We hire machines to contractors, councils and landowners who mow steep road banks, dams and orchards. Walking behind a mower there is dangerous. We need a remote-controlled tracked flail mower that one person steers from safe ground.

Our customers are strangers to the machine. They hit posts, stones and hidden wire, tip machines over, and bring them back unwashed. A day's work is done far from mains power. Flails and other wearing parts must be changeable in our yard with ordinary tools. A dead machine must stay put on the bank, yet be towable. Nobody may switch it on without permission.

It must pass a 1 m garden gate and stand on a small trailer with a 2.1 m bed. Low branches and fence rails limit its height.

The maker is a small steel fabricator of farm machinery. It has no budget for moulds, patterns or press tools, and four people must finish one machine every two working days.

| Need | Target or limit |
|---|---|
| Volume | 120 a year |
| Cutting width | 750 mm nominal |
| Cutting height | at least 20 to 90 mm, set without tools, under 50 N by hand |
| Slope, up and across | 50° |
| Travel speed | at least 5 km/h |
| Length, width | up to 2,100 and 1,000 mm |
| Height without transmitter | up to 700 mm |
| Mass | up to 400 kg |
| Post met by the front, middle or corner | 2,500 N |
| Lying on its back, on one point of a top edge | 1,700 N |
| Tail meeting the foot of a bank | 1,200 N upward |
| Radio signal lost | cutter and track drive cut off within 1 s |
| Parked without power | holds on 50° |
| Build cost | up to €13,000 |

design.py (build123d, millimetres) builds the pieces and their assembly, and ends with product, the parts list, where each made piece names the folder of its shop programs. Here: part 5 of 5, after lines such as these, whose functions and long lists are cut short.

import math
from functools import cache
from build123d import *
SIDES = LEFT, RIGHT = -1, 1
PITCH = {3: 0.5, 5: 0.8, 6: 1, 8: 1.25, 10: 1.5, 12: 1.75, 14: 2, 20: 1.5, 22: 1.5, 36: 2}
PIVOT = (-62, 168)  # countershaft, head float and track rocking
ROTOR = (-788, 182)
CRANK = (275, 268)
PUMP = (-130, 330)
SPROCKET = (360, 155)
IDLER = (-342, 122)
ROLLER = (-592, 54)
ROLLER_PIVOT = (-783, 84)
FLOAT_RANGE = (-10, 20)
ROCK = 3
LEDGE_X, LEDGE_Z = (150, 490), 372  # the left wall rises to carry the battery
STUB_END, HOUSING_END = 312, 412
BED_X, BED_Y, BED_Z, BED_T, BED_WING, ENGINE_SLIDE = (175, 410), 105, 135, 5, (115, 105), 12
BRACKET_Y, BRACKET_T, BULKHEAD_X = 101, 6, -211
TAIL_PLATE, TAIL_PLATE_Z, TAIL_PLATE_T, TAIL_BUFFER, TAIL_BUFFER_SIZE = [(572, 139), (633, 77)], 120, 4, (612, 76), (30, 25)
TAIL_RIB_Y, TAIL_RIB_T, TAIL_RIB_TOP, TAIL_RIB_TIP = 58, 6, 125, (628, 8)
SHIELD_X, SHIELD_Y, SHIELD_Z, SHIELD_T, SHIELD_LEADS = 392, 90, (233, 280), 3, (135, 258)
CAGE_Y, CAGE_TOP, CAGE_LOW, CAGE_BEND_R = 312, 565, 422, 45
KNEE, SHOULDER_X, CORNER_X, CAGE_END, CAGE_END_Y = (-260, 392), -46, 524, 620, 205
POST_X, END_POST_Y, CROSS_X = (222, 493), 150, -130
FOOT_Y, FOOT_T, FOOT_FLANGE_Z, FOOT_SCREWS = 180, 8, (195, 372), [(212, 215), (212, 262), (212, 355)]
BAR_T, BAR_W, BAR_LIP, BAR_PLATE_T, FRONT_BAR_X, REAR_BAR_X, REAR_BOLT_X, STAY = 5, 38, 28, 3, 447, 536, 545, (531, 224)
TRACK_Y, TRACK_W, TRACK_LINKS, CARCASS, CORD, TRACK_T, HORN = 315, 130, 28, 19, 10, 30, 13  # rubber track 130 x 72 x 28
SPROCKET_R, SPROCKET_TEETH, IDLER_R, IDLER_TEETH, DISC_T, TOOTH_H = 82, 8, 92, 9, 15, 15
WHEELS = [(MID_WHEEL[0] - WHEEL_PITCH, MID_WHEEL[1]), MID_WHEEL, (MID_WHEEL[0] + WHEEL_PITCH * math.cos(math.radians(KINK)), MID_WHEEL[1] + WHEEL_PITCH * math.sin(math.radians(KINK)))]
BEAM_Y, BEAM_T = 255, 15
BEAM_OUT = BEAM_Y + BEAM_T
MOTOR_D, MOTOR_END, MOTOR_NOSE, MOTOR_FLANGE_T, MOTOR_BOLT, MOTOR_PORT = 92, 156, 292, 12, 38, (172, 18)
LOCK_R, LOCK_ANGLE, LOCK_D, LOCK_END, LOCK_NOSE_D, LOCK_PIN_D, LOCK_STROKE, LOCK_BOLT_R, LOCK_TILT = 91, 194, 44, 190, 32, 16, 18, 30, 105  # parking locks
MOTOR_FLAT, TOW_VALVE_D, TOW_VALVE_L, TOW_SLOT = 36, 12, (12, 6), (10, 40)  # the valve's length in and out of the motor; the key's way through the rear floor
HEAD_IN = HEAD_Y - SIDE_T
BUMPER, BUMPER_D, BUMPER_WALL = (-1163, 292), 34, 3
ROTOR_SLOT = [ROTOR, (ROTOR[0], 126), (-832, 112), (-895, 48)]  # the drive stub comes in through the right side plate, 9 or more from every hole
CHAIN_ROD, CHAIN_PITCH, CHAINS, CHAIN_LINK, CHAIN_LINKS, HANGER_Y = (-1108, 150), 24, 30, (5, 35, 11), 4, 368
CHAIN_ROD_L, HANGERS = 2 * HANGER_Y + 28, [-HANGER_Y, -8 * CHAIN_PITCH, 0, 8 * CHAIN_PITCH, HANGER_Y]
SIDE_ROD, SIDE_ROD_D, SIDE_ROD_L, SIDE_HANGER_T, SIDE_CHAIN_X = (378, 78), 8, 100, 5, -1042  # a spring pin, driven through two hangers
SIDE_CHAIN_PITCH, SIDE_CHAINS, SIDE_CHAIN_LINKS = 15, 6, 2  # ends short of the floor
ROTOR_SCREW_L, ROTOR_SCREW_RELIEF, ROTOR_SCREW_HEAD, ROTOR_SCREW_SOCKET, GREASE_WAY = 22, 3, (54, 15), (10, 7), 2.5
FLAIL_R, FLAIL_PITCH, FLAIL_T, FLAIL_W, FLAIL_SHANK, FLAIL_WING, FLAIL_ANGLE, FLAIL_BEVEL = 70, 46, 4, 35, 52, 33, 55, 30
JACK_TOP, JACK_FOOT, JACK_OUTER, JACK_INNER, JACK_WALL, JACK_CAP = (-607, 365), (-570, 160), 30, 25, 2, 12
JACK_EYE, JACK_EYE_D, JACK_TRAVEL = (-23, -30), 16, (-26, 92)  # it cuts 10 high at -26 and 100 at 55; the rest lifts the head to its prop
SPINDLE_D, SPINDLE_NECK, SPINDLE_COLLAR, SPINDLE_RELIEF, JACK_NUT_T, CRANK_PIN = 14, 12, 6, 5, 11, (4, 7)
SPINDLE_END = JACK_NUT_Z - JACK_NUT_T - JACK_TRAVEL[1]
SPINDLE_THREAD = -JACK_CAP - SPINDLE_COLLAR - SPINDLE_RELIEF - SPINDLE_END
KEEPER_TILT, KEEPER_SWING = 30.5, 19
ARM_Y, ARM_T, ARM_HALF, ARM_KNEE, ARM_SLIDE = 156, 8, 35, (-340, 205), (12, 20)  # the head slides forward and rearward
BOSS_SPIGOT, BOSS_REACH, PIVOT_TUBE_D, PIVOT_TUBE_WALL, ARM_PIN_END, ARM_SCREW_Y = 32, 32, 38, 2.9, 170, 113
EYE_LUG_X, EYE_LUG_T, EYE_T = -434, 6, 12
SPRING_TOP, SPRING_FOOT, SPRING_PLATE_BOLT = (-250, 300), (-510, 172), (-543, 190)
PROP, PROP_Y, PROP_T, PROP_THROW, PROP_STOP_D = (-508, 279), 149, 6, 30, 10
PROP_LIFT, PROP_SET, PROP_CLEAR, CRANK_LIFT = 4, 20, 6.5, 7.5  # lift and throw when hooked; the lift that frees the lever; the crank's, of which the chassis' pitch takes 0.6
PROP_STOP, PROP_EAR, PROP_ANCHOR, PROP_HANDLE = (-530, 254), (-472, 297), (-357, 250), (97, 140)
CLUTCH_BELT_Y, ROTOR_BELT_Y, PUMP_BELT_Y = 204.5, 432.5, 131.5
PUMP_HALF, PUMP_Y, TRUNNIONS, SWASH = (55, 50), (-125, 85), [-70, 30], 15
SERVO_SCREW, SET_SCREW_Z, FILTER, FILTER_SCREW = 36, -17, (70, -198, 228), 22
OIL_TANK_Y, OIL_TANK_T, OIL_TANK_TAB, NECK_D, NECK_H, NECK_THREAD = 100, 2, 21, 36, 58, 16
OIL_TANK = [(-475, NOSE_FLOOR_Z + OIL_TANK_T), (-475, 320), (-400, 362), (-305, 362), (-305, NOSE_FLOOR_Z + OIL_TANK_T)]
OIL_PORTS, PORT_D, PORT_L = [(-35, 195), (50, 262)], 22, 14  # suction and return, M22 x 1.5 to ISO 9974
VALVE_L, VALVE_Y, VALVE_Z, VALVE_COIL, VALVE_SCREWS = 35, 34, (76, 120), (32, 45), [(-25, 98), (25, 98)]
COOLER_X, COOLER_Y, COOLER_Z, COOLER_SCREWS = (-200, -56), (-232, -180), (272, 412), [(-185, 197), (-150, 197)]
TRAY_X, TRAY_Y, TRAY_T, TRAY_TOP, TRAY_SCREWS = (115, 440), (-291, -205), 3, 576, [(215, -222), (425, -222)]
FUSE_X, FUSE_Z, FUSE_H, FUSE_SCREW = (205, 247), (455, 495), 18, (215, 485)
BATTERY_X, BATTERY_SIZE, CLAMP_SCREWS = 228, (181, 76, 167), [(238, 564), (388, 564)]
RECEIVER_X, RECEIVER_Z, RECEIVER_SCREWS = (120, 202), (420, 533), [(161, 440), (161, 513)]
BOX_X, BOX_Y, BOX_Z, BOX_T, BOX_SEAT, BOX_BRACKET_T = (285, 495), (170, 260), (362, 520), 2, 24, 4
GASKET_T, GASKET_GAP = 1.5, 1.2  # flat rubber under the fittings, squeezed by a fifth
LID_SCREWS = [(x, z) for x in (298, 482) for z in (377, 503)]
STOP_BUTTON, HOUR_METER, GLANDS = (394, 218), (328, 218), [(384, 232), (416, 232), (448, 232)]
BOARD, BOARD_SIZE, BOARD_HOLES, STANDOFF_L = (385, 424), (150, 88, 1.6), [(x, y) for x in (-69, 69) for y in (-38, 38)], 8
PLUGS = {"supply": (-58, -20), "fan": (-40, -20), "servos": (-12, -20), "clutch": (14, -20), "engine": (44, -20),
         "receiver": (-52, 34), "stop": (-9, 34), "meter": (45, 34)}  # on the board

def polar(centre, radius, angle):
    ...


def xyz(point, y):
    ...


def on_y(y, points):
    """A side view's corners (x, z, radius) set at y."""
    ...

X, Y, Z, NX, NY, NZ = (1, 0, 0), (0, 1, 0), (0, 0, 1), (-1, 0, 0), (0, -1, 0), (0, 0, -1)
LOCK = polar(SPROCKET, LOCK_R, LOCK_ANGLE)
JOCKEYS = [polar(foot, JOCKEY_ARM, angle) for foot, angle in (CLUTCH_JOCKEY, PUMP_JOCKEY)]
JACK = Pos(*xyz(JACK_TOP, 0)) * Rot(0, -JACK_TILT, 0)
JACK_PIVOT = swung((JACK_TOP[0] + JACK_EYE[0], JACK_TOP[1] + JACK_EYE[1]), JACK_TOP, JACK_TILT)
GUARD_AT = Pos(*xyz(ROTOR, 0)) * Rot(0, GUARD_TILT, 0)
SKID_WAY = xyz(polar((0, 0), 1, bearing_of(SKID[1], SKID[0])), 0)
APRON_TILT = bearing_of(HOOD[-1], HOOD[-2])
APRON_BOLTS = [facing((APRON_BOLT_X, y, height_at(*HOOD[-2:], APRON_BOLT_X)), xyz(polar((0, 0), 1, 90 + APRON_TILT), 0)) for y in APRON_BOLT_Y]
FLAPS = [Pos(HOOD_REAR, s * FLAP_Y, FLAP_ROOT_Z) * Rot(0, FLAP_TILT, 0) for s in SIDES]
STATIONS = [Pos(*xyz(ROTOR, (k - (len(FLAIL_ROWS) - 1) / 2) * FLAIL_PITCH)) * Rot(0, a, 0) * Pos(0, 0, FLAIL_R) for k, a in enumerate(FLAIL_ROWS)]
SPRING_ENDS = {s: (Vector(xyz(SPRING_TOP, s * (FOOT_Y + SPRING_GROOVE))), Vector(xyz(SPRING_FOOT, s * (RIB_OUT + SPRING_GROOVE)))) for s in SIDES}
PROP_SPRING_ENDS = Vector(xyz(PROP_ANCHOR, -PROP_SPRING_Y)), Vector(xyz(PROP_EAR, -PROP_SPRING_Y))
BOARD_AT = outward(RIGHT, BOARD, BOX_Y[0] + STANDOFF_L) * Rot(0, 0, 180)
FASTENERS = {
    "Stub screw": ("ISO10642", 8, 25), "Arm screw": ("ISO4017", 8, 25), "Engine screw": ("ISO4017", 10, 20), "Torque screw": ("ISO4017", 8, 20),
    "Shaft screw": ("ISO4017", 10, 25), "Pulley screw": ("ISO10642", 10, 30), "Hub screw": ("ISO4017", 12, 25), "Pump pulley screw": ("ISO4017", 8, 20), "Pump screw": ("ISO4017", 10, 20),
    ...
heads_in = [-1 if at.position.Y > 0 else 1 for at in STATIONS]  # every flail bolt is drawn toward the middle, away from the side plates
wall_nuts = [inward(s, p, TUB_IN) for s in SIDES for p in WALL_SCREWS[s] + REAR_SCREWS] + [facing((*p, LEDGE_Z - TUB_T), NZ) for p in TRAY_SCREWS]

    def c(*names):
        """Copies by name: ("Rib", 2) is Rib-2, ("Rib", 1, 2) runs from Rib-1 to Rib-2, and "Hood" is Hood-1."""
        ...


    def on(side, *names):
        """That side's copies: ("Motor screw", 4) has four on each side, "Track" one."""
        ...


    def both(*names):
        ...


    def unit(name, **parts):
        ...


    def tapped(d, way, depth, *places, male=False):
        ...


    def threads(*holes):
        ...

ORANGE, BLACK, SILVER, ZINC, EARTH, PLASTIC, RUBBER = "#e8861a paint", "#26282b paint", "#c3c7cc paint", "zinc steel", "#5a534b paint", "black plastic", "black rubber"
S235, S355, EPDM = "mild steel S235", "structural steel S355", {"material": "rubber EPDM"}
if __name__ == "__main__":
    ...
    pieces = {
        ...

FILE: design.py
        **unit("wedge lock washer DIN 25201 M12", Hub_lock_washer=(ZINC, 2.6, {})),
        **unit("washer DIN 440 M12", Clamp_washer=(ZINC, 43, {})),
        **unit("hardened washer DIN 6340 M8", Pump_washer=(ZINC, 11, {})),
        **unit("hardened washer DIN 6340 M10", Idler_washer=(ZINC, 16, {})),
        **unit("hardened washer DIN 6340 M12", Knee_washer=(ZINC, 32, {})),
        **unit("disc spring DIN 2093 B 16 x 8.2 x 0.6", Keeper_spring=(ZINC, 0.7, {"material": "spring steel", "flexible": True})),
        **unit("washer ISO 7093 M8", Swing_washer=(ZINC, 6, {})),
        **unit("hardened washer DIN 6340 M6", Spindle_washer=(ZINC, 4.5, {})),
        **unit("eye bolt DIN 444 M10 x 100", Eye_bolt=(ZINC, 75, threads(tapped(10, NX, 75, (100, 0, EYE_T / 2), male=True)))),
        **unit("cup square bolt DIN 603 M10 x 40", Eye_screw=(ZINC, 37, threads(tapped(10, Z, 26, (0, 0, -40), male=True)))),
        **unit("square weld nut DIN 928 M14", Ram_nut=(ZINC, 28, {"material": S235, **threads(tapped(SPINDLE_D, NZ, JACK_NUT_T, (0, 0, 0)))})),
        **unit("spring pin ISO 8752 4 x 22", Crank_pin=("blackened steel", 1.4, {})),
        **unit("spring pin ISO 8752 8 x 100", Side_rod=(ZINC, 24, {})),
        **unit("grease nipple DIN 71412 M6", Grease_nipple=(ZINC, 3, threads(tapped(6, NZ, 5, (0, 0, 0), male=True)))),
        **unit("drive-in flush grease nipple DIN 3405, 6", Flush_nipple=(ZINC, 1.5, {})),
        **unit("long-link chain DIN 763 5 x 35, four links", Chain=("#55565a paint", 63, {"material": S235})),
        **unit("long-link chain DIN 763 5 x 35, two links", Side_chain=("#55565a paint", 32, {"material": S235})),
        **unit("ribbed tube plug 28", Tube_plug=("#e8861a plastic", 4, {"material": "LDPE"})),
        **unit("push-on grip for flat bar 20 x 6", Grip=(PLASTIC, 35, {"material": "TPE"})),
        **{f"{name} {ring} ring": {"bought": "ball bearing 6204-2RS", "finish": "steel", "grams": grams} for name in ("Wheel", "Idler", "Roller") for ring, grams in (("inner", 34), ("outer", 72))},
        **unit("ball bearing 6005-2RS-C3", Countershaft_inner_ring=("steel", 26, {}), Countershaft_outer_ring=("steel", 54, {})),
        "Chain rod": {"bought": f"ROD M8x{CHAIN_ROD_L}"}, "Standoff": {"bought": f"STANDOFF M3x{STANDOFF_L}"}, "Lid washer": {"bought": "NYLON M5"},
        **{f"{name} nut": {"bought": "CLINCH M5"} for name in ("Lid", "Guard")}, **{f"{name} nut": {"bought": "CLINCH M6"} for name in ("Box", "Tub", "Rail", "Floor", "Panel", "Tray", "Bracket")},
        **{name: {"bought": f"{size[0]} M" + "x".join(map(str, size[1:])), "finish": ZINC} for name, size in FASTENERS.items()},
    }
    pieces["Flap"]["flexible"] = True
    pieces["Rotor screw"].update(threads(tapped(12, Z, ROTOR_SCREW_L - ROTOR_SCREW_RELIEF, (0, 0, -ROTOR_SCREW_L), male=True)))
    pieces["Filler neck"].update(threads(tapped(NECK_D, NZ, NECK_THREAD, (0, 0, NECK_H), male=True)))
    pieces["Head arm"].update(threads(tapped(8, Y, ARM_T, *on_y(-ARM_T / 2, [PROP, SPRING_FOOT, SPRING_PLATE_BOLT])), tapped(6, Y, ARM_T, xyz(PROP_ANCHOR, -ARM_T / 2))))
    pieces["Prop lever"].update(threads(tapped(6, Y, PROP_T, xyz(PROP_EAR, -PROP_T / 2))))
    pieces["Spindle"].update(threads(tapped(SPINDLE_D, Z, SPINDLE_THREAD, (0, 0, SPINDLE_END), male=True)))

    def hinge(name, carrier, point, y=0, **more):
        return {"name": name, "type": "hinge", "on": carrier, "moves": name, "at": xyz(point, y), "axis": Y, **more}

    def join(kind, base, *others):
        return [[other, base, kind] for other in c(*others)]

    def put(copies, way=None, travel=40):
        return {"put": copies, **({"from": tuple(way), "travel": travel} if way else {})}

    def each(*names, way, travel=40):
        """One after the other, from the same side."""
        return [put(c(name), way, travel) for name in names]

    def sides(*names, travel=40, out=1):
        """One after the other, on both sides of the machine, from outside or (out = -1) from inside."""
        return [put(on(s, name), (0, s * out, 0), travel) for name in names for s in SIDES]

    def group(name, steps, way=None, travel=40, path=None):
        return [{"group": name, "steps": steps}, {"put": [f"@{name}"], "path": path} if path else put([f"@{name}"], way, travel)]

    def via(copies, *path):
        return {"put": copies, "path": list(path)}

    def wound(*names):
        """Belts and tracks are endless: they are laid over their slackened wheels and then tensioned"""
        return [{"put": c(name), "in_place": "wound"} for name in names]

    def way_of(place, local):
        return tuple((place * Pos(*local)).position - place.position)

    NAME = {LEFT: "left", RIGHT: "right"}
    jack_up, jack_down, apron_up = way_of(JACK, Z), way_of(JACK, NZ), way_of(APRON_BOLTS[0], Z)
    turn = 360 / PITCH[SPINDLE_D]
    stations = list(enumerate(STATIONS, 1))
    engine = c("Engine block", "Fan cover", "Fuel tank", "Fuel cap", "Air cleaner", "Silencer", "Crankshaft")

    bodies = {
        "chassis": c("Tub"),
        "engine": c("Crankshaft", "Engine key", "Engine pulley", "Clutch rotor", "Shaft disc", "Shaft lock washer", "Shaft screw"),
        "cutter": c("Clutch pulley"),
        "countershaft": c("Countershaft", ("Countershaft inner ring", 1, 2), ("Pulley key", 1, 2), "Inner pulley", "Outer pulley", ("Shaft disc", 2), ("Shaft lock washer", 2), ("Shaft screw", 2), "Pulley disc", "Pulley screw"),
        "pump": c("Pump shaft", "Pump key", "Pump pulley", "Pump washer", "Pump lock washer", "Pump pulley screw"),
        "clutch jockey": c("Tensioner roller"),
        "pump jockey": c("Pump tensioner roller"),
        "head": both("Head arm", "Eye lug", ("Rub pad", 2), "Arm bush", "Rib screw", "Eye screw", "Eye bolt", ("Rib nut", 2), ("Eye nut", 2), "Spring plate", "Spring plate screw", "Spring pin", "Spring screw", "Rib", "Jack lug", "Tow eye",
                     "Skid plate", "Skid tube", "Tube plug", ("Skid screw", 4), ("Skid nut", 4), "Rod nut", "Hanger nut", ("Side hanger", 2), "Side rod", ("Side chain", SIDE_CHAINS),
                     "Flap seat", "Flap", "Flap strip", ("Flap screw", 3), "Rotor outer ring", "Roller sleeve", "Swing screw", "Swing washer", "Swing nut", "Anchor screw")
        + c("Hood", "Left side plate", "Right side plate", "Bumper", "Grease nipple", "Apron", "Fender", ("Apron screw", 1, 5), ("Apron nut", 1, 5), ("Chain hanger", 1, len(HANGERS)), "Chain rod", ("Chain", 1, CHAINS), "Guard spacer",
            "Guard back", ("Back screw", 1, 3), "Belt guard", ("Guard nut", 1, 6), ("Guard screw", 1, 6), "Floating carrier", "Bearing carrier", ("Left bearing screw", 1, 4), ("Right bearing screw", 1, 4), "Rotor belt",
            "Prop sleeve", "Prop screw", "Prop stop", ("Jam nut", 2, 3), "Prop spring", "Jack screw", "Keeper spring", "Jack nut"),
        "rotor": c("Rotor tube", "Free stub", "Drive stub", ("Flail lug", 1, 32), ("Flail bush", 1, 16), ("Flail bolt", 1, 16), ("Flail nut", 1, 16), ("Rotor inner ring", 1, 2), "Rotor spacer",
                   ("Pulley key", 3), "Rotor pulley", "Rotor screw", "Flush nipple"),
        **{f"flail {k}": c(("Flail", k)) for k in range(1, 2 * len(STATIONS) + 1)},
        "roller arms": c("Left roller arm", "Right roller arm", "Roller tie", "Ram sleeve", "Ram screw", ("Jack nut", 2)) + both("Foot lug", "Roller inner ring", "Roller pin", "Roller screw"),
        "roller": c("Roller tube") + both("Roller end", "Roller outer ring"),
        "jack": c("Jack tube", "Jack cap", "Jack eye"),
        "ram": c("Jack ram", "Ram nut"),
        "crank": c("Spindle", "Spindle washer", "Spindle screw", "Crank hub", "Crank handle", "Crank pin"),
        "keeper": c("Crank keeper"),
        "prop": c("Prop lever", "Grip", "Ear screw", "Jam nut"),
    }
    # Settings that are made with a spanner and then bolted tight are no joints here: the idlers' IDLER_TRAVEL, the head's ARM_SLIDE, the ENGINE_SLIDE,
    # the locks' release screws, the tow valves, and the cage, which swings up about its knees once the two stay screws are out; nor is the swing of the tensioners' arms
    joints = [
        hinge("engine", "chassis", CRANK, PUMP_BELT_Y), hinge("cutter", "chassis", CRANK, CLUTCH_BELT_Y), hinge("countershaft", "chassis", PIVOT, TRACK_Y), hinge("pump", "chassis", PUMP, BRACKET_Y),
        hinge("clutch jockey", "chassis", JOCKEYS[0], CLUTCH_BELT_Y), hinge("pump jockey", "chassis", JOCKEYS[1], PUMP_BELT_Y),
        {**hinge("head", "chassis", PIVOT, range=FLOAT_RANGE, holds_by="load"), "name": "float"},  # the ground holds the head up by its roller
        hinge("rotor", "head", ROTOR),
        *(hinge(f"flail {2 * k - (s < 0)}", "rotor", (at.position.X, at.position.Z), at.position.Y + s * FLAIL_T / 2, slack=True) for k, at in stations for s in SIDES),
        hinge("roller arms", "head", ROLLER_PIVOT), hinge("roller", "roller arms", ROLLER), hinge("jack", "head", JACK_PIVOT),
        {"name": "ram", "type": "slide", "on": "jack", "moves": "ram", "at": xyz(JACK_TOP, 0), "axis": jack_down, "range": JACK_TRAVEL},
        {**hinge("crank", "jack", JACK_TOP), "axis": jack_up, "range": [turn * s for s in JACK_TRAVEL], "after": {"keeper": KEEPER_SWING, "float": CRANK_LIFT}},  # it also turns with the roller on the ground, and then lifts the head
        {**hinge("keeper", "head", JACK_PIVOT), "axis": NY, "range": [0, KEEPER_SWING], "holds_by": c("Keeper spring", "Crank keeper")},
        {**hinge("prop", "head", PROP, PROP_T / 2 - PROP_Y), "axis": NY, "range": [0, PROP_THROW], "after": {"float": PROP_CLEAR}},
    ]
    stops = [{"joint": "float", "at": a, "between": c("Head arm", "Front plate")} for a in FLOAT_RANGE]
    stops += [{"joint": "prop", "at": a, "between": c("Prop lever", "Prop stop")} for a in (0, PROP_THROW)]
    stops += [{"joint": "crank", "at": turn * s, "between": c("Ram nut", name)} for s, name in zip(JACK_TRAVEL, ("Spindle", "Spindle washer"))]
    couples = [
        {"follows": "pump", "drive": "engine", "between": c("Pump pulley", "Engine pulley"), "belt": "Pump belt-1"},
        {"follows": "pump jockey", "drive": "engine", "between": c("Pump tensioner roller", "Engine pulley"), "belt": "Pump belt-1"},
        {"follows": "countershaft", "drive": "cutter", "between": c("Inner pulley", "Clutch pulley"), "belt": "Clutch belt-1"},
        {"follows": "clutch jockey", "drive": "cutter", "between": c("Tensioner roller", "Clutch pulley"), "belt": "Clutch belt-1"},
        {"follows": "rotor", "drive": "countershaft", "between": c("Rotor pulley", "Outer pulley"), "belt": "Rotor belt-1"},
        {"follows": "ram", "drive": "crank", "ratio": 1 / turn, "between": c("Ram nut", "Spindle")},
    ]
    # The engine is the only source of power. The clutch passes it on to the rotor, 2890 rpm and 43 m/s at the flails' tips, and oil to the wheel motors;
    # clutch and motors stand as drives of their own
    drives = [{"joint": "engine", "by": c("Engine block", "Crankshaft"), "rated": 29, "peak": 31, "speed": 21600},
              {"joint": "cutter", "by": c("Clutch field", "Clutch pulley"), "rated": 29, "peak": 31, "speed": 21600, "brake": True}]
    # All welds are MAG; those of oil tank and control box are TIG and tight. Bearing and bush seats in weldments are cut after welding.
    # The welded rotor is turned between the centres of its stubs, and balanced with its flails to G 6.3.
    # Bearings go in under a sleeve that bears on both rings. The rotor's two have their outer seals taken out, so that the grease reaches the balls.
    joins = [
        *join("weld", "Tub-1", "Rear floor", ("Rail", 1, 2), ("Front plate", 1, 2), ("Pivot pad", 1, 2), "Sill", ("Doubler", 1, 2), ("Buffer pin", 1, 2), "Engine bed", "Pump bracket"),
        *join("weld", "Rear floor-1", "Tail plate", ("Tail rib", 1, 2), "Belt shield"), *join("weld", "Tail plate-1", ("Tail rib", 1, 2)), *join("weld", "Engine bed-1", ("Tail rib", 1, 2)),
        *join("weld", "Tub-1", "Belt shield"), *join("weld", "Pivot tube-1", ("Rail", 1, 2)),
        *join("weld", "Sill-1", ("Pivot pad", 1, 2), ("Rail", 1, 2)), *join("weld", "Head arm-1", ("Rub pad", 1, 2), "Prop stop"), *join("weld", "Head arm-2", ("Rub pad", 3, 4)),
        *join("press", "Tub-1", ("Tub nut", 1, len(wall_nuts))), *join("press", "Rail-1", ("Rail nut", 1, 2)), *join("press", "Rail-2", ("Rail nut", 3, 4)), *join("press", "Nose floor-1", ("Floor nut", 1, 4)),
        *join("press", "Guard back-1", ("Guard nut", 1, 6)), *join("press", "Battery tray-1", ("Tray nut", 1, 2)), *join("press", "Box bracket-1", ("Bracket nut", 1, 2)),
        *join("press", "Rear panel-1", ("Panel nut", 1, 2)), *join("press", "Battery tray-1", ("Type rivet", 1, 4)), *join("press", "Battery-1", "Terminal boot"),
        *join("weld", "Rail-1", "Nose floor", "Arm boss", "Catch pin", "Front plate"), *join("weld", "Rail-2", "Nose floor", ("Arm boss", 2), ("Front plate", 2)),
        *join("weld", "Tank wrap-1", "Tank base", ("Tank side", 1, 2), "Filler neck", ("Tank port", 1, 2)), *join("weld", "Tank base-1", ("Tank side", 1, 2)),
        *join("weld", "Hood-1", "Left side plate", "Right side plate", ("Rib", 1, 2), ("Jack lug", 1, 2), ("Flap seat", 1, 2)), *join("weld", "Bumper-1", "Left side plate", "Right side plate", ("Tow eye", 1, 2)),
        *join("weld", "Apron-1", ("Chain hanger", 1, len(HANGERS))), *join("glue", "Apron-1", "Fender"), *join("linked", "Chain rod-1", ("Chain", 1, CHAINS)),
        *join("weld", "Left side plate-1", ("Side hanger", 1, 2)), *join("weld", "Right side plate-1", ("Side hanger", 3, 4)),
        *join("press", "Side rod-1", ("Side hanger", 1, 2)), *join("press", "Side rod-2", ("Side hanger", 3, 4)),
        *join("linked", "Side rod-1", ("Side chain", 1, SIDE_CHAINS)), *join("linked", "Side rod-2", ("Side chain", SIDE_CHAINS + 1, 2 * SIDE_CHAINS)),
        *join("weld", "Rotor tube-1", "Free stub", "Drive stub", ("Flail lug", 1, 32)),
        *join("press", "Free stub-1", "Rotor inner ring"), *join("press", "Drive stub-1", ("Rotor inner ring", 2)), *join("press", "Bearing carrier-1", ("Rotor outer ring", 2)), *join("press", "Rotor screw-1", "Flush nipple"),
        *join("press", "Countershaft-1", ("Countershaft inner ring", 1, 2)), *join("press", "Countershaft housing-1", "Countershaft outer ring"),
        *join("weld", "Roller tie-1", "Left roller arm", "Right roller arm", ("Foot lug", 1, 2)), *join("weld", "Roller tube-1", ("Roller end", 1, 2)),
        *join("weld", "Jack tube-1", "Jack cap", "Jack eye"), *join("weld", "Jack ram-1", "Ram nut"), *join("weld", "Crank hub-1", "Crank handle"), *join("press", "Crank pin-1", "Crank hub", "Spindle"),
        *join("press", "Prop lever-1", "Grip"),
        *join("weld", "Left top rail-1", "Right top rail", "Low rail", ("Cage post", 1, 2), ("Cage post", 5), "Cross tube", "Rail end"), *join("weld", "Low rail-1", ("Cage post", 1, 6)),
        *join("weld", "Right top rail-1", "Low rail", ("Cage post", 3, 4), ("Cage post", 6), "Cross tube", ("Rail end", 2)), *join("weld", "Rear panel-1", ("Cage stay", 1, 2)),
        *join("weld", "Control box-1", "Box top", "Box floor", "Box tab"), *join("press", "Control box-1", ("Lid nut", 1, 4), ("Box nut", 1, 2), ("Standoff", 1, 4)), *join("glue", "Box lid-1", "Lid seal"),
        *join("rests", "Rear bar-1", "Transmitter"),  # the operator takes it off before starting
    ]
    track_steps = {}
    for s, y in zip(SIDES, TRUNNIONS):
        n, name, out, back = (s + 3) // 2, NAME[s], (0, s, 0), (0, -s, 0)
        frame, sprocket, idler, lock = f"{name} track frame", f"{name} sprocket", f"{name} idler", f"{name} lock"
        bodies[frame] = on(s, "Track beam", "Track", "Beam hub", "Beam bush", "Wheel motor", ("Motor screw", 4), ("Wheel axle", 3), ("Wheel inner ring", 6), ("Wheel spacer", 3), ("Bar spacer", 3), "Guide bar", ("Guide screw", 3),
                           "Idler axle", "Clamp washer", "Clamp screw", ("Idler inner ring", 2), "Idler spacer", "Idler washer", "Idler screw", "Tension lug", "Tension screw", "Tension nut",
                           "Rock stop", ("Slide stay", 2), "Track slide", ("Slide screw", 2), "Lock cylinder", "Release screw", ("Lock screw", 2), "Tow valve")
        bodies[lock] = on(s, "Lock pin")
        bodies[sprocket] = on(s, "Sprocket", "Sprocket hub", "Motor shaft", "Motor key", "Hub disc", "Hub lock washer", "Hub screw")
        bodies[idler] = on(s, "Idler", "Idler hub", ("Idler outer ring", 2))
        bodies[f"{name} swash"] = on(s, "Trunnion", "Servo output", "Set screw")
        joints += [hinge(frame, "chassis", PIVOT, s * BEAM_OUT, range=[-ROCK, ROCK], holds_by=on(s, "Buffer", "Track beam")),
                   {"name": lock, "type": "slide", "on": frame, "moves": lock, "at": xyz(LOCK, s * BEAM_Y), "axis": back, "range": [0, LOCK_STROKE]},
                   hinge(sprocket, frame, SPROCKET, s * TRACK_Y, after={lock: LOCK_STROKE}), hinge(idler, frame, IDLER, s * TRACK_Y),
                   {**hinge(f"{name} swash", "chassis", (BULKHEAD_X, PUMP[1]), y), "axis": X, "range": [-SWASH, SWASH]}]
        stops += [{"joint": frame, "at": a, "between": on(s, "Rock stop", "Buffer pin")} for a in (-ROCK, ROCK)]
        stops += [{"joint": lock, "at": a, "between": on(s, "Lock pin", "Lock cylinder")} for a in (0, LOCK_STROKE)]
        couples.append({"follows": idler, "drive": sprocket, "between": on(s, "Idler", "Sprocket"), "belt": f"Track-{n}"})
        # The charge pressure of 14 bar draws a lock's pin with 1140 N, against its spring.
        drives += [{"joint": sprocket, "by": on(s, "Wheel motor", "Motor shaft"), "rated": 250, "peak": 380, "speed": 1040},
                   {"joint": lock, "by": on(s, "Lock cylinder", "Lock pin"), "rated": 600, "peak": 700, "speed": 60},
                   {"joint": f"{name} swash", "by": on(s, "Servo", "Servo output"), "rated": 8, "peak": 12, "speed": 60}]
        joins += [*join("weld", f"Track beam-{n}", ("Beam hub", n), ("Wheel axle", 3 * n - 2, 3 * n), ("Tension lug", n), ("Rock stop", n), ("Slide stay", 2 * n - 1, 2 * n)),
                  *join("press", f"Idler hub-{n}", ("Idler outer ring", 2 * n - 1, 2 * n))]
        joins += [[*on(s, a, b), kind] for a, b, kind in (
            ("Beam bush", "Beam hub", "press"), ("Buffer pin", "Doubler", "weld"), ("Buffer", "Buffer pin", "press"), ("Sprocket", "Sprocket hub", "weld"), ("Idler", "Idler hub", "weld"), ("Eye lug", "Head arm", "weld"), ("Arm bush", "Head arm", "press"),
            ("Skid tube", "Skid plate", "weld"), ("Tube plug", "Skid tube", "press"), ("Roller outer ring", "Roller end", "press"), ("Roller inner ring", "Roller pin", "press"))]
        wheels = []
        for k, place in enumerate(WHEELS, 3 * n - 2):
            wheel = f"road wheel {k}"
            bodies[wheel] = c(("Road wheel", k), ("Wheel outer ring", 2 * k - 1, 2 * k))
            joints.append(hinge(wheel, frame, place, s * TRACK_Y))
            couples.append({"follows": wheel, "drive": sprocket, "between": c(("Road wheel", k), ("Sprocket", n)), "belt": f"Track-{n}"})
            joins += join("press", f"Road wheel-{k}", ("Wheel outer ring", 2 * k - 1, 2 * k))
            wheels += group(wheel, [put(c(("Road wheel", k))), put(c(("Wheel inner ring", 2 * k - 1), ("Wheel outer ring", 2 * k - 1)), back), put(c(("Wheel spacer", k)), out, 70),
                                    put(c(("Wheel inner ring", 2 * k), ("Wheel outer ring", 2 * k)), out)], out, 110)
        track_steps[s] = group(frame, [
            put(on(s, "Track beam")), put(on(s, "Beam hub", ("Wheel axle", 3), "Tension lug", "Rock stop", ("Slide stay", 2)), out), put(on(s, "Beam bush"), back, 60),
            put(on(s, "Track slide"), out), put(on(s, ("Slide screw", 2)), out), put(on(s, "Lock cylinder", "Lock pin", "Release screw"), back, 100), put(on(s, ("Lock screw", 2)), out),
            put(on(s, "Wheel motor", "Motor shaft", "Tow valve"), back, 100), put(on(s, ("Motor screw", 4)), out), put(on(s, "Motor key"), X, 20),
            *group(sprocket, [put(on(s, "Sprocket")), put(on(s, "Sprocket hub"), out)], out, 60), *(put(on(s, part), out) for part in ("Hub disc", "Hub lock washer", "Hub screw")),
            put(on(s, "Idler axle"), out), put(on(s, "Clamp washer"), back), put(on(s, "Clamp screw"), back), put(on(s, "Tension nut"), X), put(on(s, "Tension screw"), X, 95), *wheels,
            *group(idler, [put(on(s, "Idler")), put(on(s, "Idler hub"), out, 50), put(c(("Idler inner ring", 2 * n - 1), ("Idler outer ring", 2 * n - 1)), back), put(on(s, "Idler spacer"), out),
                           put(c(("Idler inner ring", 2 * n), ("Idler outer ring", 2 * n)), out)], out, 60), put(on(s, "Idler washer"), out), put(on(s, "Idler screw"), out),
            *wound(("Track", n)), put(on(s, ("Bar spacer", 3)), out), put(on(s, "Guide bar"), out, 60), put(on(s, ("Guide screw", 3)), out)], out, 180)

    rotor_steps = [put(c("Rotor tube")), put(c("Free stub"), NY), put(c("Drive stub"), Y), *(put(c(("Flail lug", 2 * k - 1, 2 * k)), way_of(at, Z)) for k, at in stations)]
    for (k, at), s in zip(stations, heads_in):
        rotor_steps += [*group(f"flail pair {k}", [put(c(("Flail bush", k))), put(c(("Flail", 2 * k - 1)), NY, 15), put(c(("Flail", 2 * k)), Y, 15)], way_of(at, Z), 50),
                        put(c(("Flail bolt", k)), (0, s, 0)), put(c(("Flail nut", k)), (0, -s, 0), 20)]
    rotor_steps += [put(on(LEFT, "Rotor inner ring", "Rotor outer ring"), NY), put(c("Floating carrier"), NY),
                    *group("fixed rotor bearing", [put(c("Bearing carrier")), put(on(RIGHT, "Rotor inner ring", "Rotor outer ring"), NY)], Y, 90)]
    rotor_path = [*((b[0] - a[0], 0, b[1] - a[1]) for a, b in zip(ROTOR_SLOT, ROTOR_SLOT[1:])), (0, 0, -200)]
    head_steps = [
        put(c("Hood")), put(c("Left side plate"), NY), put(c("Right side plate"), Y), put(c("Bumper"), NX, 60), put(both("Tow eye"), Z), put(both("Rib", "Jack lug"), (0.6, 0, 0.8), 60), put(both("Flap seat"), X), *sides(("Side hanger", 2), out=-1), put(c("Grease nipple"), NY),
        *group("rotor", rotor_steps, path=rotor_path), put(c("Guard spacer"), Y, 60), put(c(("Right bearing screw", 1, 4)), Y, 60), put(c(("Left bearing screw", 1, 4)), NY),
        *(step for s in SIDES for step in group(f"{NAME[s]} skid", [put(on(s, "Skid plate")), put(on(s, "Skid tube"), (0, s, 0)), put(on(s, "Tube plug"), SKID_WAY)], (0, s, 0))),
        *sides(("Skid screw", 4), travel=22, out=-1), *sides(("Skid nut", 4)),
        put(both(("Side chain", SIDE_CHAINS)), NZ), put(both("Side rod"), NX, SIDE_ROD_L),
        *group("apron", [put(c("Apron")), put(c(("Chain hanger", 1, len(HANGERS))), NZ), put(c(("Chain", 1, CHAINS), ("Hanger nut", 1, 2)), NZ), put(c("Chain rod"), Y, CHAIN_ROD_L), *sides("Rod nut"),
                         put(c("Fender"), NX)], xyz(polar((0, 0), 1, APRON_TILT + 180), 0), 260),
        put(c(("Apron screw", 1, 5)), apron_up), put(c(("Apron nut", 1, 5)), [-v for v in apron_up], 200),
        *each(("Flap", 1, 2), ("Flap strip", 1, 2), ("Flap screw", 1, 6), way=way_of(FLAPS[0], Z)),
        *group("roller arms", [
            put(c("Roller tie")), put(c("Left roller arm"), NY), put(c("Right roller arm"), Y), put(both("Foot lug"), Z),
            *group("roller", [put(c("Roller tube")), *sides("Roller end"), *(put(on(s, "Roller inner ring", "Roller outer ring"), (0, s, 0)) for s in SIDES), *sides("Roller pin")], NZ, 100),
            *sides("Roller screw")], path=[(12, 0, 0), (0, 0, -220)]),
        *sides("Roller sleeve"), *sides("Swing screw", travel=27, out=-1), *sides("Swing washer", "Swing nut"), put(c("Crank keeper"), Z, 80),
        *group("jack", [
            put(c("Jack tube")), put(c("Jack cap"), jack_up), put(c("Jack eye"), NX),
            *group("ram", [put(c("Jack ram")), put(c("Ram nut"), jack_up), put(c("Spindle"), jack_up, 90), *each("Spindle washer", "Spindle screw", way=jack_down, travel=130)], jack_down, 210),
            *group("crank", [put(c("Crank hub")), put(c("Crank handle"), NX)], jack_up), put(c("Crank pin", "Ram sleeve"), Y)], path=[(12, 0, 12), (120, 0, 60)]),
        put(c("Jack screw", "Ram screw"), NY, 65), put(c("Keeper spring"), Y), put(c(("Jack nut", 1, 2)), Y),
        *(step for s in SIDES for step in group(f"{NAME[s]} arm", [put(on(s, "Head arm")), put(on(s, "Eye lug") + on(s, ("Rub pad", 2))[1:], (0, s, 0)),
                                                              put(on(s, ("Rub pad", 2))[:1] + c("Prop stop") * (s == LEFT), (0, -s, 0)), put(on(s, "Arm bush"), (0, -s, 0))], X, 150)),
        *(step for s in SIDES for step in group(f"{NAME[s]} eye bolt", [put(on(s, "Eye bolt")), put(on(s, ("Eye nut", 2))[:1], X, 50)], path=[(-40, 0, 0), (0, s * 30, 0), (0, 0, 200)])),
        *(via(on(s, "Rib screw", "Eye screw"), (0, -s * 45, 0), (0, 0, 200)) for s in SIDES), *sides(("Rib nut", 2)), put([on(s, ("Eye nut", 2))[1] for s in SIDES], X), *sides("Spring plate", "Spring plate screw"),
        *(via(c(name), (0, 30, 0), (0, 0, 250)) for name in ("Prop sleeve", "Prop lever", "Prop screw")), put(c("Grip"), xyz(polar((0, 0), 1, PROP_HANDLE[0]), 0), 100),
        put(c(("Jam nut", 1, 3)), Z, 150), put(c("Ear screw"), NY, 60), *sides("Anchor screw", travel=60), put(c("Prop spring"), Z, 150),
    ]
    box_steps = [
        put(c("Control box")), put(c("Box top"), Z), put(c("Box floor"), NZ), put(c("Box tab"), X),
        *(via(c(("Lid nut", k)), (0, -10, 0), (BOARD[0] - x, 0, 0), (0, 100, 0)) for k, (x, _) in enumerate(LID_SCREWS, 1)), via(c(("Box nut", 1, 2)), (0, 10, 0), (-50, 0, 0), (0, 100, 0)),
        put(c(("Standoff", 1, 4)), NY, 10), put(c("Control board"), Y, 100), put(c(("Board screw", 1, 4)), Y),
        *each(("Gland gasket", 1, 3), ("Gland", 1, 3), way=NZ), put(c(("Gland nut", 1, 3)), Z, 15), put(c("Stop gasket", "Meter gasket"), Z),
        put(c("Stop switch", "Stop knob", "Stop key"), Z, 50), put(c("Stop nut"), NZ, 45), put(c("Hour meter"), Z), via(c("Meter nut"), (0, 0, -32), (15, 0, 0), (0, 100, 0)),
        *group("box bracket", [put(c("Box bracket")), put(c(("Bracket nut", 1, 2)), NX, 10)], NY), put(c(("Box screw", 1, 2)), NY), *group("box lid", [put(c("Box lid")), put(c("Lid seal"), NY)], Y, 60),
        *each(("Lid washer", 1, 4), ("Lid screw", 1, 4), way=Y),
    ]
    # Each weldment is welded and coated before anything is fitted to it, and its clinch nuts are pressed in while the plates are still loose;
    # the order lists these steps where the pieces meet
    order = [
        put(c("Tub")), *sides("Pivot pad", travel=20, out=-1), via(c("Engine bed"), (0, 0, 200), (-280, 0, 0), (0, 0, 200)),
        *each(("Tail rib", 1, 2), "Rear floor", "Tail plate", way=X, travel=220), put(c("Belt shield"), Z, 120),
        *each("Sill", ("Rail", 1, 2), "Pivot tube", way=Z, travel=320), *sides("Arm boss"), put(c("Catch pin"), NY), *sides("Doubler", "Buffer pin"),
        *each("Nose floor", ("Front plate", 1, 2), "Pump bracket", way=Z, travel=320),
        *sides(("Tub nut", 6), ("Rail nut", 2), travel=10, out=-1), put(c(("Tub nut", 13, 14), ("Floor nut", 1, 4)), NZ, 10),
        put(both("Tail buffer"), Z), put(both("Tail buffer screw"), NZ), put(c(("Earth grommet", 2)), X, 20),
        put(c("Pivot stub"), NY),
        *group("countershaft", [put(c("Countershaft housing")), put(c("Countershaft"), Y, 220), put(c("Countershaft inner ring", "Countershaft outer ring"), NY, 50),
                                put(c(("Countershaft inner ring", 2), ("Countershaft outer ring", 2)), Y, 50), put(c(("Pulley key", 1, 2)), X, 20)], Y, 60),
        *sides(("Stub screw", 4)), *(via(c(name), (0, -29, 0), (0, 0, 350)) for name in ("Inner pulley", ("Shaft disc", 2), ("Shaft lock washer", 2), ("Shaft screw", 2))),
        *group("head", head_steps, path=[(-60, 0, 0), (0, 0, 60), (-590, 0, 0)]),
        put(c("Arm pin"), NY, ARM_PIN_END + STUB_END), put(both("Arm screw"), X), put(c("Lock valve"), Z, 320), put(c(("Valve screw", 1, 2)), NX, 50),
        put(c("Hose grommet"), NX, 20), put(c("Oil filter"), Z, 240), put(c(("Filter screw", 1, 2)), NY),
        via(c("Pump", "Pump shaft", ("Trunnion", 1, 2)), (0, -48, 0), (0, 0, 150)), put(c(("Pump screw", 1, 2)), Y), put(c("Pump key"), X, 20), *each("Pump pulley", "Pump washer", "Pump lock washer", "Pump pulley screw", way=Y),
        *(put(on(s, "Servo", "Servo output"), NX) for s in SIDES), put(c(("Servo screw", 1, 4)), NX, 80), put(c(("Set screw", 1, 2)), Z, 120),
        *group("oil tank", [put(c("Tank base")), put(c("Tank wrap"), Z, 220), *sides("Tank side"), put(c("Filler neck"), Z), put(c(("Tank port", 1, 2)), X), put(c("Filler cap"), Z)], Z, 280), put(c(("Tank screw", 1, 4)), Z, 300),
        put(c("Oil cooler"), Z, 200), put(c(("Cooler screw", 1, 2)), NY),
        put(c("Tensioner", "Tensioner roller"), Z, 300), put(c("Tensioner screw"), Y), put(c("Pump tensioner", "Pump tensioner roller"), Z, 200), put(c(("Tensioner screw", 2)), NY),
        *group("engine", [put(engine), put(c("Engine key"), X, 20), put(c("Engine pulley"), Y, 110), put(c("Clutch field", "Clutch rotor", "Clutch pulley"), Y, 90), *each("Shaft disc", "Shaft lock washer", "Shaft screw", way=Y),
                          put(c("Torque screw"), Y, 90)], Z, 300),
        put(c(("Engine screw", 1, 4)), NZ, 100), *wound("Pump belt", "Clutch belt"),
        *group("rear panel", [put(c("Rear panel")), put(c(("Cage stay", 1, 2)), Z), *sides("Panel nut", travel=10, out=-1), *group("control box", box_steps, NX, 120), put(c(("Bracket screw", 1, 2)), X), put(c("Tab screw"), Y)], Z, 320),
        *sides("Cage leg", ("Rear screw", 2), "Leg screw"),
        *group("battery tray", [put(c("Battery tray")), put(c("Grommet", "Earth grommet", ("Tray nut", 1, 2), "Fuse holder", "Type plate"), Y), put(c("Receiver", "Fuse screw"), NY),
                                put(c(("Receiver screw", 1, 2), ("Type rivet", 1, 4)), Y)], Z, 220), put(c(("Tray screw", 1, 2)), Z, 220),
        *each("Battery", "Terminal boot", "Battery clamp", way=Z, travel=210), put(c(("Battery screw", 1, 2)), NY),
        *each("Centre cover", "Nose cover", way=Z, travel=240), put(c("Left guard"), NY), put(c("Right guard"), Y, 135),
        *sides(("Cover screw", 6)),
        *sides("Buffer"), *track_steps[LEFT], *track_steps[RIGHT], *sides("Thrust washer", "Circlip", travel=150),
        put(c("Rotor spacer"), Y, 70), *each(("Circlip", 3), ("Thrust washer", 3), way=Y, travel=50),
        *group("guard back", [put(c("Guard back")), put(c(("Guard nut", 1, 3)), way_of(GUARD_AT, NZ), 10), put(c(("Guard nut", 4, 6)), way_of(GUARD_AT, Z), 10)], Y, 60),
        put(c(("Back screw", 1, 3)), Y), put(c(("Circlip", 4)), Y), put(c(("Pulley key", 3)), X, 20),
        put(c("Outer pulley", "Rotor pulley"), Y), *each("Pulley disc", "Pulley screw", "Rotor screw", "Flush nipple", way=Y), *wound("Rotor belt"),

        put(c("Belt guard"), Y, 70), put(c(("Guard screw", 1, 3)), way_of(GUARD_AT, Z)), put(c(("Guard screw", 4, 6)), way_of(GUARD_AT, NZ)),
        *group("cage", [put(c("Left top rail")), put(c("Cross tube"), Y), put(c("Right top rail"), Y), put(c(("Cage post", 1, 6)), NZ), put(c("Low rail"), NZ),
                        *sides("Rail end", out=-1), put(c("Left cage foot"), Y), put(c("Right cage foot"), NY), *sides("Knee washer", "Knee screw", out=-1)], Z, 420),
        put(both(("Foot screw", len(FOOT_SCREWS))), NX, 24),
        put(c("Front bar", "Rear bar"), Z, 60), *each(("Bar plate", 1, 4), ("Bar screw", 1, 4), ("Stay screw", 1, 2), way=Z, travel=75),
        *(via(c(("Bar nut", k), ("Bar nut", k + 2)), (0, 0, -50), (0, s * 150, 0)) for k, s in enumerate(SIDES, 1)),
        *(put(c(("Spring pin", n), ("Spring pin", n + 2)), (0, s, 0), 20) for n, s in enumerate(SIDES, 1)), *(put(c(("Spring screw", n)), (0, s, 0), 62) for n, s in enumerate(SIDES * 2, 1)),
        put(c(("Relief spring", 1, 2)), (-0.45, 0, 0.9), 250), put(c("Transmitter", "Transmitter knob", "Carry belt"), Z, 400),
    ]

    def run(d, finish, *points, end="chassis"):
        """A hose or lead through (x, y, z) points; a fourth item gives the direction there."""
        spots = [Vector(*p[:3]) for p in points]
        ways = [p[3] if len(p) == 4 else tuple(((spots[k + 1] - spots[k]).normalized() + (spots[k] - spots[k - 1]).normalized()).normalized()) for k, p in enumerate(points)]
        return {"d": d, "finish": finish, "through": [[end if k == len(points) - 1 else "chassis", tuple(spot), way] for k, (spot, way) in enumerate(zip(spots, ways))]}

    def socket(plug):
        return (BOARD_AT * Pos(*PLUGS[plug], BOARD_SIZE[2])).position

    def from_board(plug, gland, dx, dy):
        """Out of a plug on the board and down through a gland, at its own place in the insert."""
        x, y = GLANDS[gland]
        return (*socket(plug), Y), (x + dx, y + dy, BOX_Z[0] + 6, NZ), (x + dx, y + dy, BOX_Z[0] - 24, NZ)

    RED, pump_under, tank_face, port_x = "red plastic", PUMP[1] - PUMP_HALF[1], OIL_TANK[-1][0] + PORT_L, SPROCKET[0] - MOTOR_FLAT
    plus, minus = ((BATTERY_X + dx, TRAY_Y[1] - TRAY_T - BATTERY_SIZE[1] + 12, LEDGE_Z + TRAY_T + BATTERY_SIZE[2] - 14) for dx in (6, BATTERY_SIZE[0] - 6))
    fused = [(x, TRAY_Y[1] + FUSE_H / 2, FUSE_Z[0]) for x in (FUSE_X[0] + 10, FUSE_X[1] - 10)]
    pump_rear, filter_face, valve_x = PUMP[0] + PUMP_HALF[0], FILTER[1] + 30, BED_X[0] - VALVE_L / 2
    # Oil: the charge pump draws from the tank through the filter; each half of the pump runs a closed circuit to its motor, 30 l/min at up to 175 bar;
    # the case drains through the cooler, or cold through its bypass, 10 l/min in a bore of 16. These four hoses are cut to length and clipped on barbs.
    # The lock valve passes the charge pressure to both locks, or lets them drain into the case through its orifice, so that they fall a second after the tracks stand.
    # With a dead engine the machine is towed after opening the two tow valves through the rear floor and screwing in the locks' two release screws.
    # On a bank, a winch rope on the uphill end's two eyes is pulled taut before either is touched.
    # The pressure hoses have crimped ends that screw into the ports, and hoses and leads are tied to the chassis every 200; neither ends nor ties are drawn
    hoses = [
        run(22, RUBBER, (tank_face, *OIL_PORTS[0], X), (-205, -35, 195, X), (PIVOT[0], -35, 204, X), (FILTER[0] + 16, filter_face, FILTER[2], NY)),
        run(22, RUBBER, (FILTER[0] - 16, filter_face, FILTER[2], Y), (41, -44, 284), (pump_rear, 10, 305, NX)),
        run(22, RUBBER, (pump_rear, -50, 320, X), (5, -87, 336), (12, -167, 355), (COOLER_X[1], -206, 375, NX)),
        run(22, RUBBER, (COOLER_X[1], -206, 286, X), (36, -114, 275, Y), (-156, 57, 261, NX), (BULKHEAD_X, *OIL_PORTS[1], NX), (tank_face, *OIL_PORTS[1], NX)),
        *(run(14, RUBBER, (PUMP[0] + k * 20, y, pump_under, NZ), (PUMP[0] + k * 20, y, 195, NZ), (-40 + k * 5, y, 110 + k * 10, X), (60, y + s * 20, 122 + k * 18), (BED_X[0], s * 150, 150 + k * 12),
              (port_x, s * MOTOR_PORT[0], SPROCKET[1] + k * MOTOR_PORT[1], X), end=f"{NAME[s]} track frame") for s, y in zip(SIDES, TRUNNIONS) for k in (-1, 1)),
        *(run(10, RUBBER, (PUMP[0] + k * 15, 2, pump_under, NZ), (PUMP[0] + k * 15, 2, 255 + k * 5, NZ), (PIVOT[0], 2, 204 + k * 7, X), (115, k * 12, 160, X), (valve_x, k * 12, VALVE_Z[1], NZ)) for k in (-1, 1)),
        *(run(10, RUBBER, (valve_x, s * VALVE_Y, 110, (0, s, 0)), (valve_x - 5, s * 125, 112, (0, s, 0)), (200, s * 185, 121), (LOCK[0] - LOCK_D / 2, s * (LOCK_END + 15), LOCK[1], X), end=f"{NAME[s]} track frame") for s in SIDES),
    ]
    # Rails: 12 V from the battery, charged with up to 20 A by the engine's coil; 100 A to the starter by its own pair of cables. All else, 14.3 A at 12 V and 17 A while charging,
    # passes a 25 A fuse at the battery and the plug "supply". A switched 12 V, 11 A, for clutch, locks, actuators and engine lies behind relays K1 and K2 in series, whose coils are fed
    # through the stop button and the receiver's safety contact; 5 V, 0.1 A, comes from the board's regulator. No two plugs are alike.
    # At each start the board closes K1, then K2, and reads the voltage behind each; a stuck contact keeps Q3 and Q4 off.
    # Clutch and brake: 4 A, transistor Q1; lock valve: 1.5 A, Q5; both on plug "clutch", fuse 10 A. Cooler fan: 3 A, Q2, plug "fan", fuse 5 A.
    # Engine: run and start by Q3 and Q4, and the governor's set speed as 0 to 5 V, plug "engine"; with the hour meter, plug "meter", on a fuse of 3 A.
    # Swash actuators: 2.5 A each, with their own drivers and position sensors, plug "servos", fuse 10 A. The track motors are worked by oil.
    # Receiver: 0.25 A, serial data and safety output, plug "receiver". Stop button: plug "stop", fuse 2 A. It feeds the receiver and the regulator too,
    # and so is the master switch: pressed, and locked by its key, it leaves nothing that draws on the battery.
    # Without the switched 12 V the engine stops, the blade brake acts, the pumps spring to neutral and the locks fall into the sprockets.
    leads = [
        run(7, RED, (*plus, NX), (208, -272, 498, NZ), (210, -262, 440, NZ), (202, -222, 406, Y), (202, -198, 406, Y), (190, -166, 370, NZ), (160, -168, 240, NZ), (150, -100, 200, Y)),
        run(7, RUBBER, (*minus, X), (430, -272, 500, NZ), (424, -262, 470), (424, -225, 442, Y), (424, -198, 442, Y), (436, -150, 400), (424, -104, 334), (385, -60, 280, NX)),
        run(4, RED, *from_board("supply", 2, 3, 2), (451, 200, 312, NY), (451, -120, 312, NY), (440, -182, 380), (390, -186, 402, NX), (275, -186, 408, NX), (*fused[1], Z)),
        run(4, RED, (*fused[0], NZ), (211, -184, 416, NZ), (207, -200, 397, NY), (207, -225, 397, NY), (218, -252, 440, Z), (218, -266, 505, Z), (*plus, X)),
        run(4, RUBBER, *from_board("supply", 2, 3, -2.5), (456, 195, 306, NY), (458, -120, 306, NY), (452, -172, 385), (429, -198, 437, NY), (429, -225, 437, NY), (432, -256, 468, Z), (424, -264, 505, Z), (*minus, NX)),
        run(5, RUBBER, *from_board("receiver", 2, -2.5, 0), (445, 200, 312, NY), (445, -118, 312, NY), (432, -176, 372), (385, -180, 392, NX), (225, -178, 392, NX), (196, -204, 395, NY), (174, -234, 386, NX), (150, -238, RECEIVER_Z[0] - 10, Z)),
        run(5, RUBBER, *from_board("servos", 1, 2.8, 2), (424, 195, 306, NY), (424, -130, 300, NY), (370, -190, 300, NX), (55, -169, 298, NX), (-79, -133, 271), (-205, -98, 245, NX), (-250, -84, PUMP[1] - 26, Z)),
        run(5, RUBBER, *from_board("servos", 1, -2.8, 2), (417, 195, 306, NY), (417, -130, 292, NY), (365, -188, 292, NX), (104, -153, 262, NX), (-60, -121, 244), (-205, -92, 228, NX), (-250, -40, 245), (-250, 4, PUMP[1] - 26, Z)),
        run(4, RUBBER, *from_board("fan", 1, 0, -3), (431, 195, 312, NY), (431, -135, 308, NY), (372, -198, 308, NX), (COOLER_X[1], -206, 308, NX)),
        run(4, RUBBER, *from_board("clutch", 0, -3.9, -0.6), (402, 203, 304), (426, 160, 263), (SHIELD_X, SHIELD_LEADS[0] - 3, SHIELD_LEADS[1], NX), (372, 124, 235, NZ), (365, 120, 175), (300, 116, 140, NX), (BED_X[0], 108, 126, NX), (115, 60, 104, NY), (115, VALVE_COIL[0] / 2, sum(VALVE_Z) / 2, NY)),
        run(5, RUBBER, *from_board("clutch", 0, 1, -3.6), (402, 207, 310), (426, 170, 270), (SHIELD_X, SHIELD_LEADS[0] + 3, SHIELD_LEADS[1], NX), (CRANK[0] + 64, 152, 252, NX)),
        run(6, RUBBER, *from_board("engine", 0, 1, 3), (402, 200, 312, NY), (409, 100, 312, NY), (385, 60, 312, NX)),
        *(run(4, RUBBER, (*top, BOX_Z[1] + GASKET_GAP - depth, NZ), (*socket(plug), NY)) for plug, top, depth in (("stop", STOP_BUTTON, 44), ("meter", HOUR_METER, 32))),
    ]

    track_turn, cranked = -math.degrees(700 / (SPROCKET_R + CORD)), [turn * s for s in (JACK_TRAVEL[0], 52, JACK_TRAVEL[1])]
    product = {
        "name": "Remote-controlled tracked flail mower",
        "yearly": 120,
        "pieces": pieces, "bodies": bodies, "joins": joins, "joints": joints, "stops": stops, "couples": couples, "drives": drives, "order": order, "cables": hoses + leads,
        "loops": [{"between": ["ram", "roller arms"], "at": xyz(JACK_FOOT, 0), "axis": Y}],
        "bends": [on(s, "Buffer", "Track beam") for s in SIDES],
        "springs": [*({"copy": on(s, "Relief spring")[0], "from": ["chassis", tuple(SPRING_ENDS[s][0])], "to": ["head", tuple(SPRING_ENDS[s][1])]} for s in SIDES),
                    {"copy": "Prop spring-1", "from": ["head", tuple(PROP_SPRING_ENDS[0])], "to": ["prop", tuple(PROP_SPRING_ENDS[1])]}],
        "rolls": {"along": NX, "wheels": [["roller", "Roller tube-1"]]},
        "tools": [{"on": "Rotor tube-1", "at": xyz(ROTOR, 0), "payload_kg": 0}],  # it cuts and carries nothing
        "show": [{"move": {"left lock": LOCK_STROKE, "right lock": LOCK_STROKE, "engine": 540, "cutter": 540}, "seconds": 0.6},
                 {"move": {"roll": 700, "engine": 3600, "cutter": 3600, **{f"{side} {axis}": to for side in NAME.values() for axis, to in (("sprocket", track_turn), ("swash", 12))}}, "seconds": 2.8, "steady": True},
                 {"move": {"keeper": KEEPER_SWING, "left swash": 0, "right swash": 0}, "seconds": 0.3},
                 {"move": {"crank": cranked[1], "float": PROP_LIFT + 0.75}, "seconds": 0.6, "steady": True}, {"move": {"crank": cranked[2], "float": CRANK_LIFT}, "seconds": 0.5, "steady": True},
                 {"move": {"prop": PROP_THROW}, "seconds": 0.3}, {"move": {"crank": cranked[1], "float": PROP_LIFT + 0.75}, "seconds": 0.4},
                 {"move": {"crank": 0, "float": PROP_LIFT, "prop": PROP_SET}, "seconds": 0.5, "steady": True}, {"move": {"crank": cranked[0]}, "seconds": 0.3, "steady": True}],
        "spec": {"size": [1860, 880, None], "grams": 340000, "volts": 12,
                 "loads": [{"on": "Bumper-1", "newtons": 2500, "way": X, "at": xyz(BUMPER, 0)}, {"joint": "prop", "newtons": 250}, {"joint": "crank", "newtons": 150},
                           {"on": "Left top rail-1", "newtons": 500, "way": NZ, "at": (FRONT_BAR_X, -CAGE_Y, CAGE_TOP)},
                           {"on": "Bumper-1", "newtons": 2500, "way": X, "at": xyz(BUMPER, HEAD_IN - BUMPER_D)},  # a post met with the corner
                           {"on": "Tail plate-1", "newtons": 1200, "way": Z, "at": (TAIL_RIB_TIP[0], 0, TAIL_PLATE_Z - TAIL_PLATE_T)},  # at the foot of a bank
                           *({"on": "Right top rail-1", "newtons": 1700, "way": NZ, "at": (x, CAGE_Y, CAGE_TOP)} for x in (POST_X[1], SHOULDER_X))]},  # half its weight, lying on its back
    }
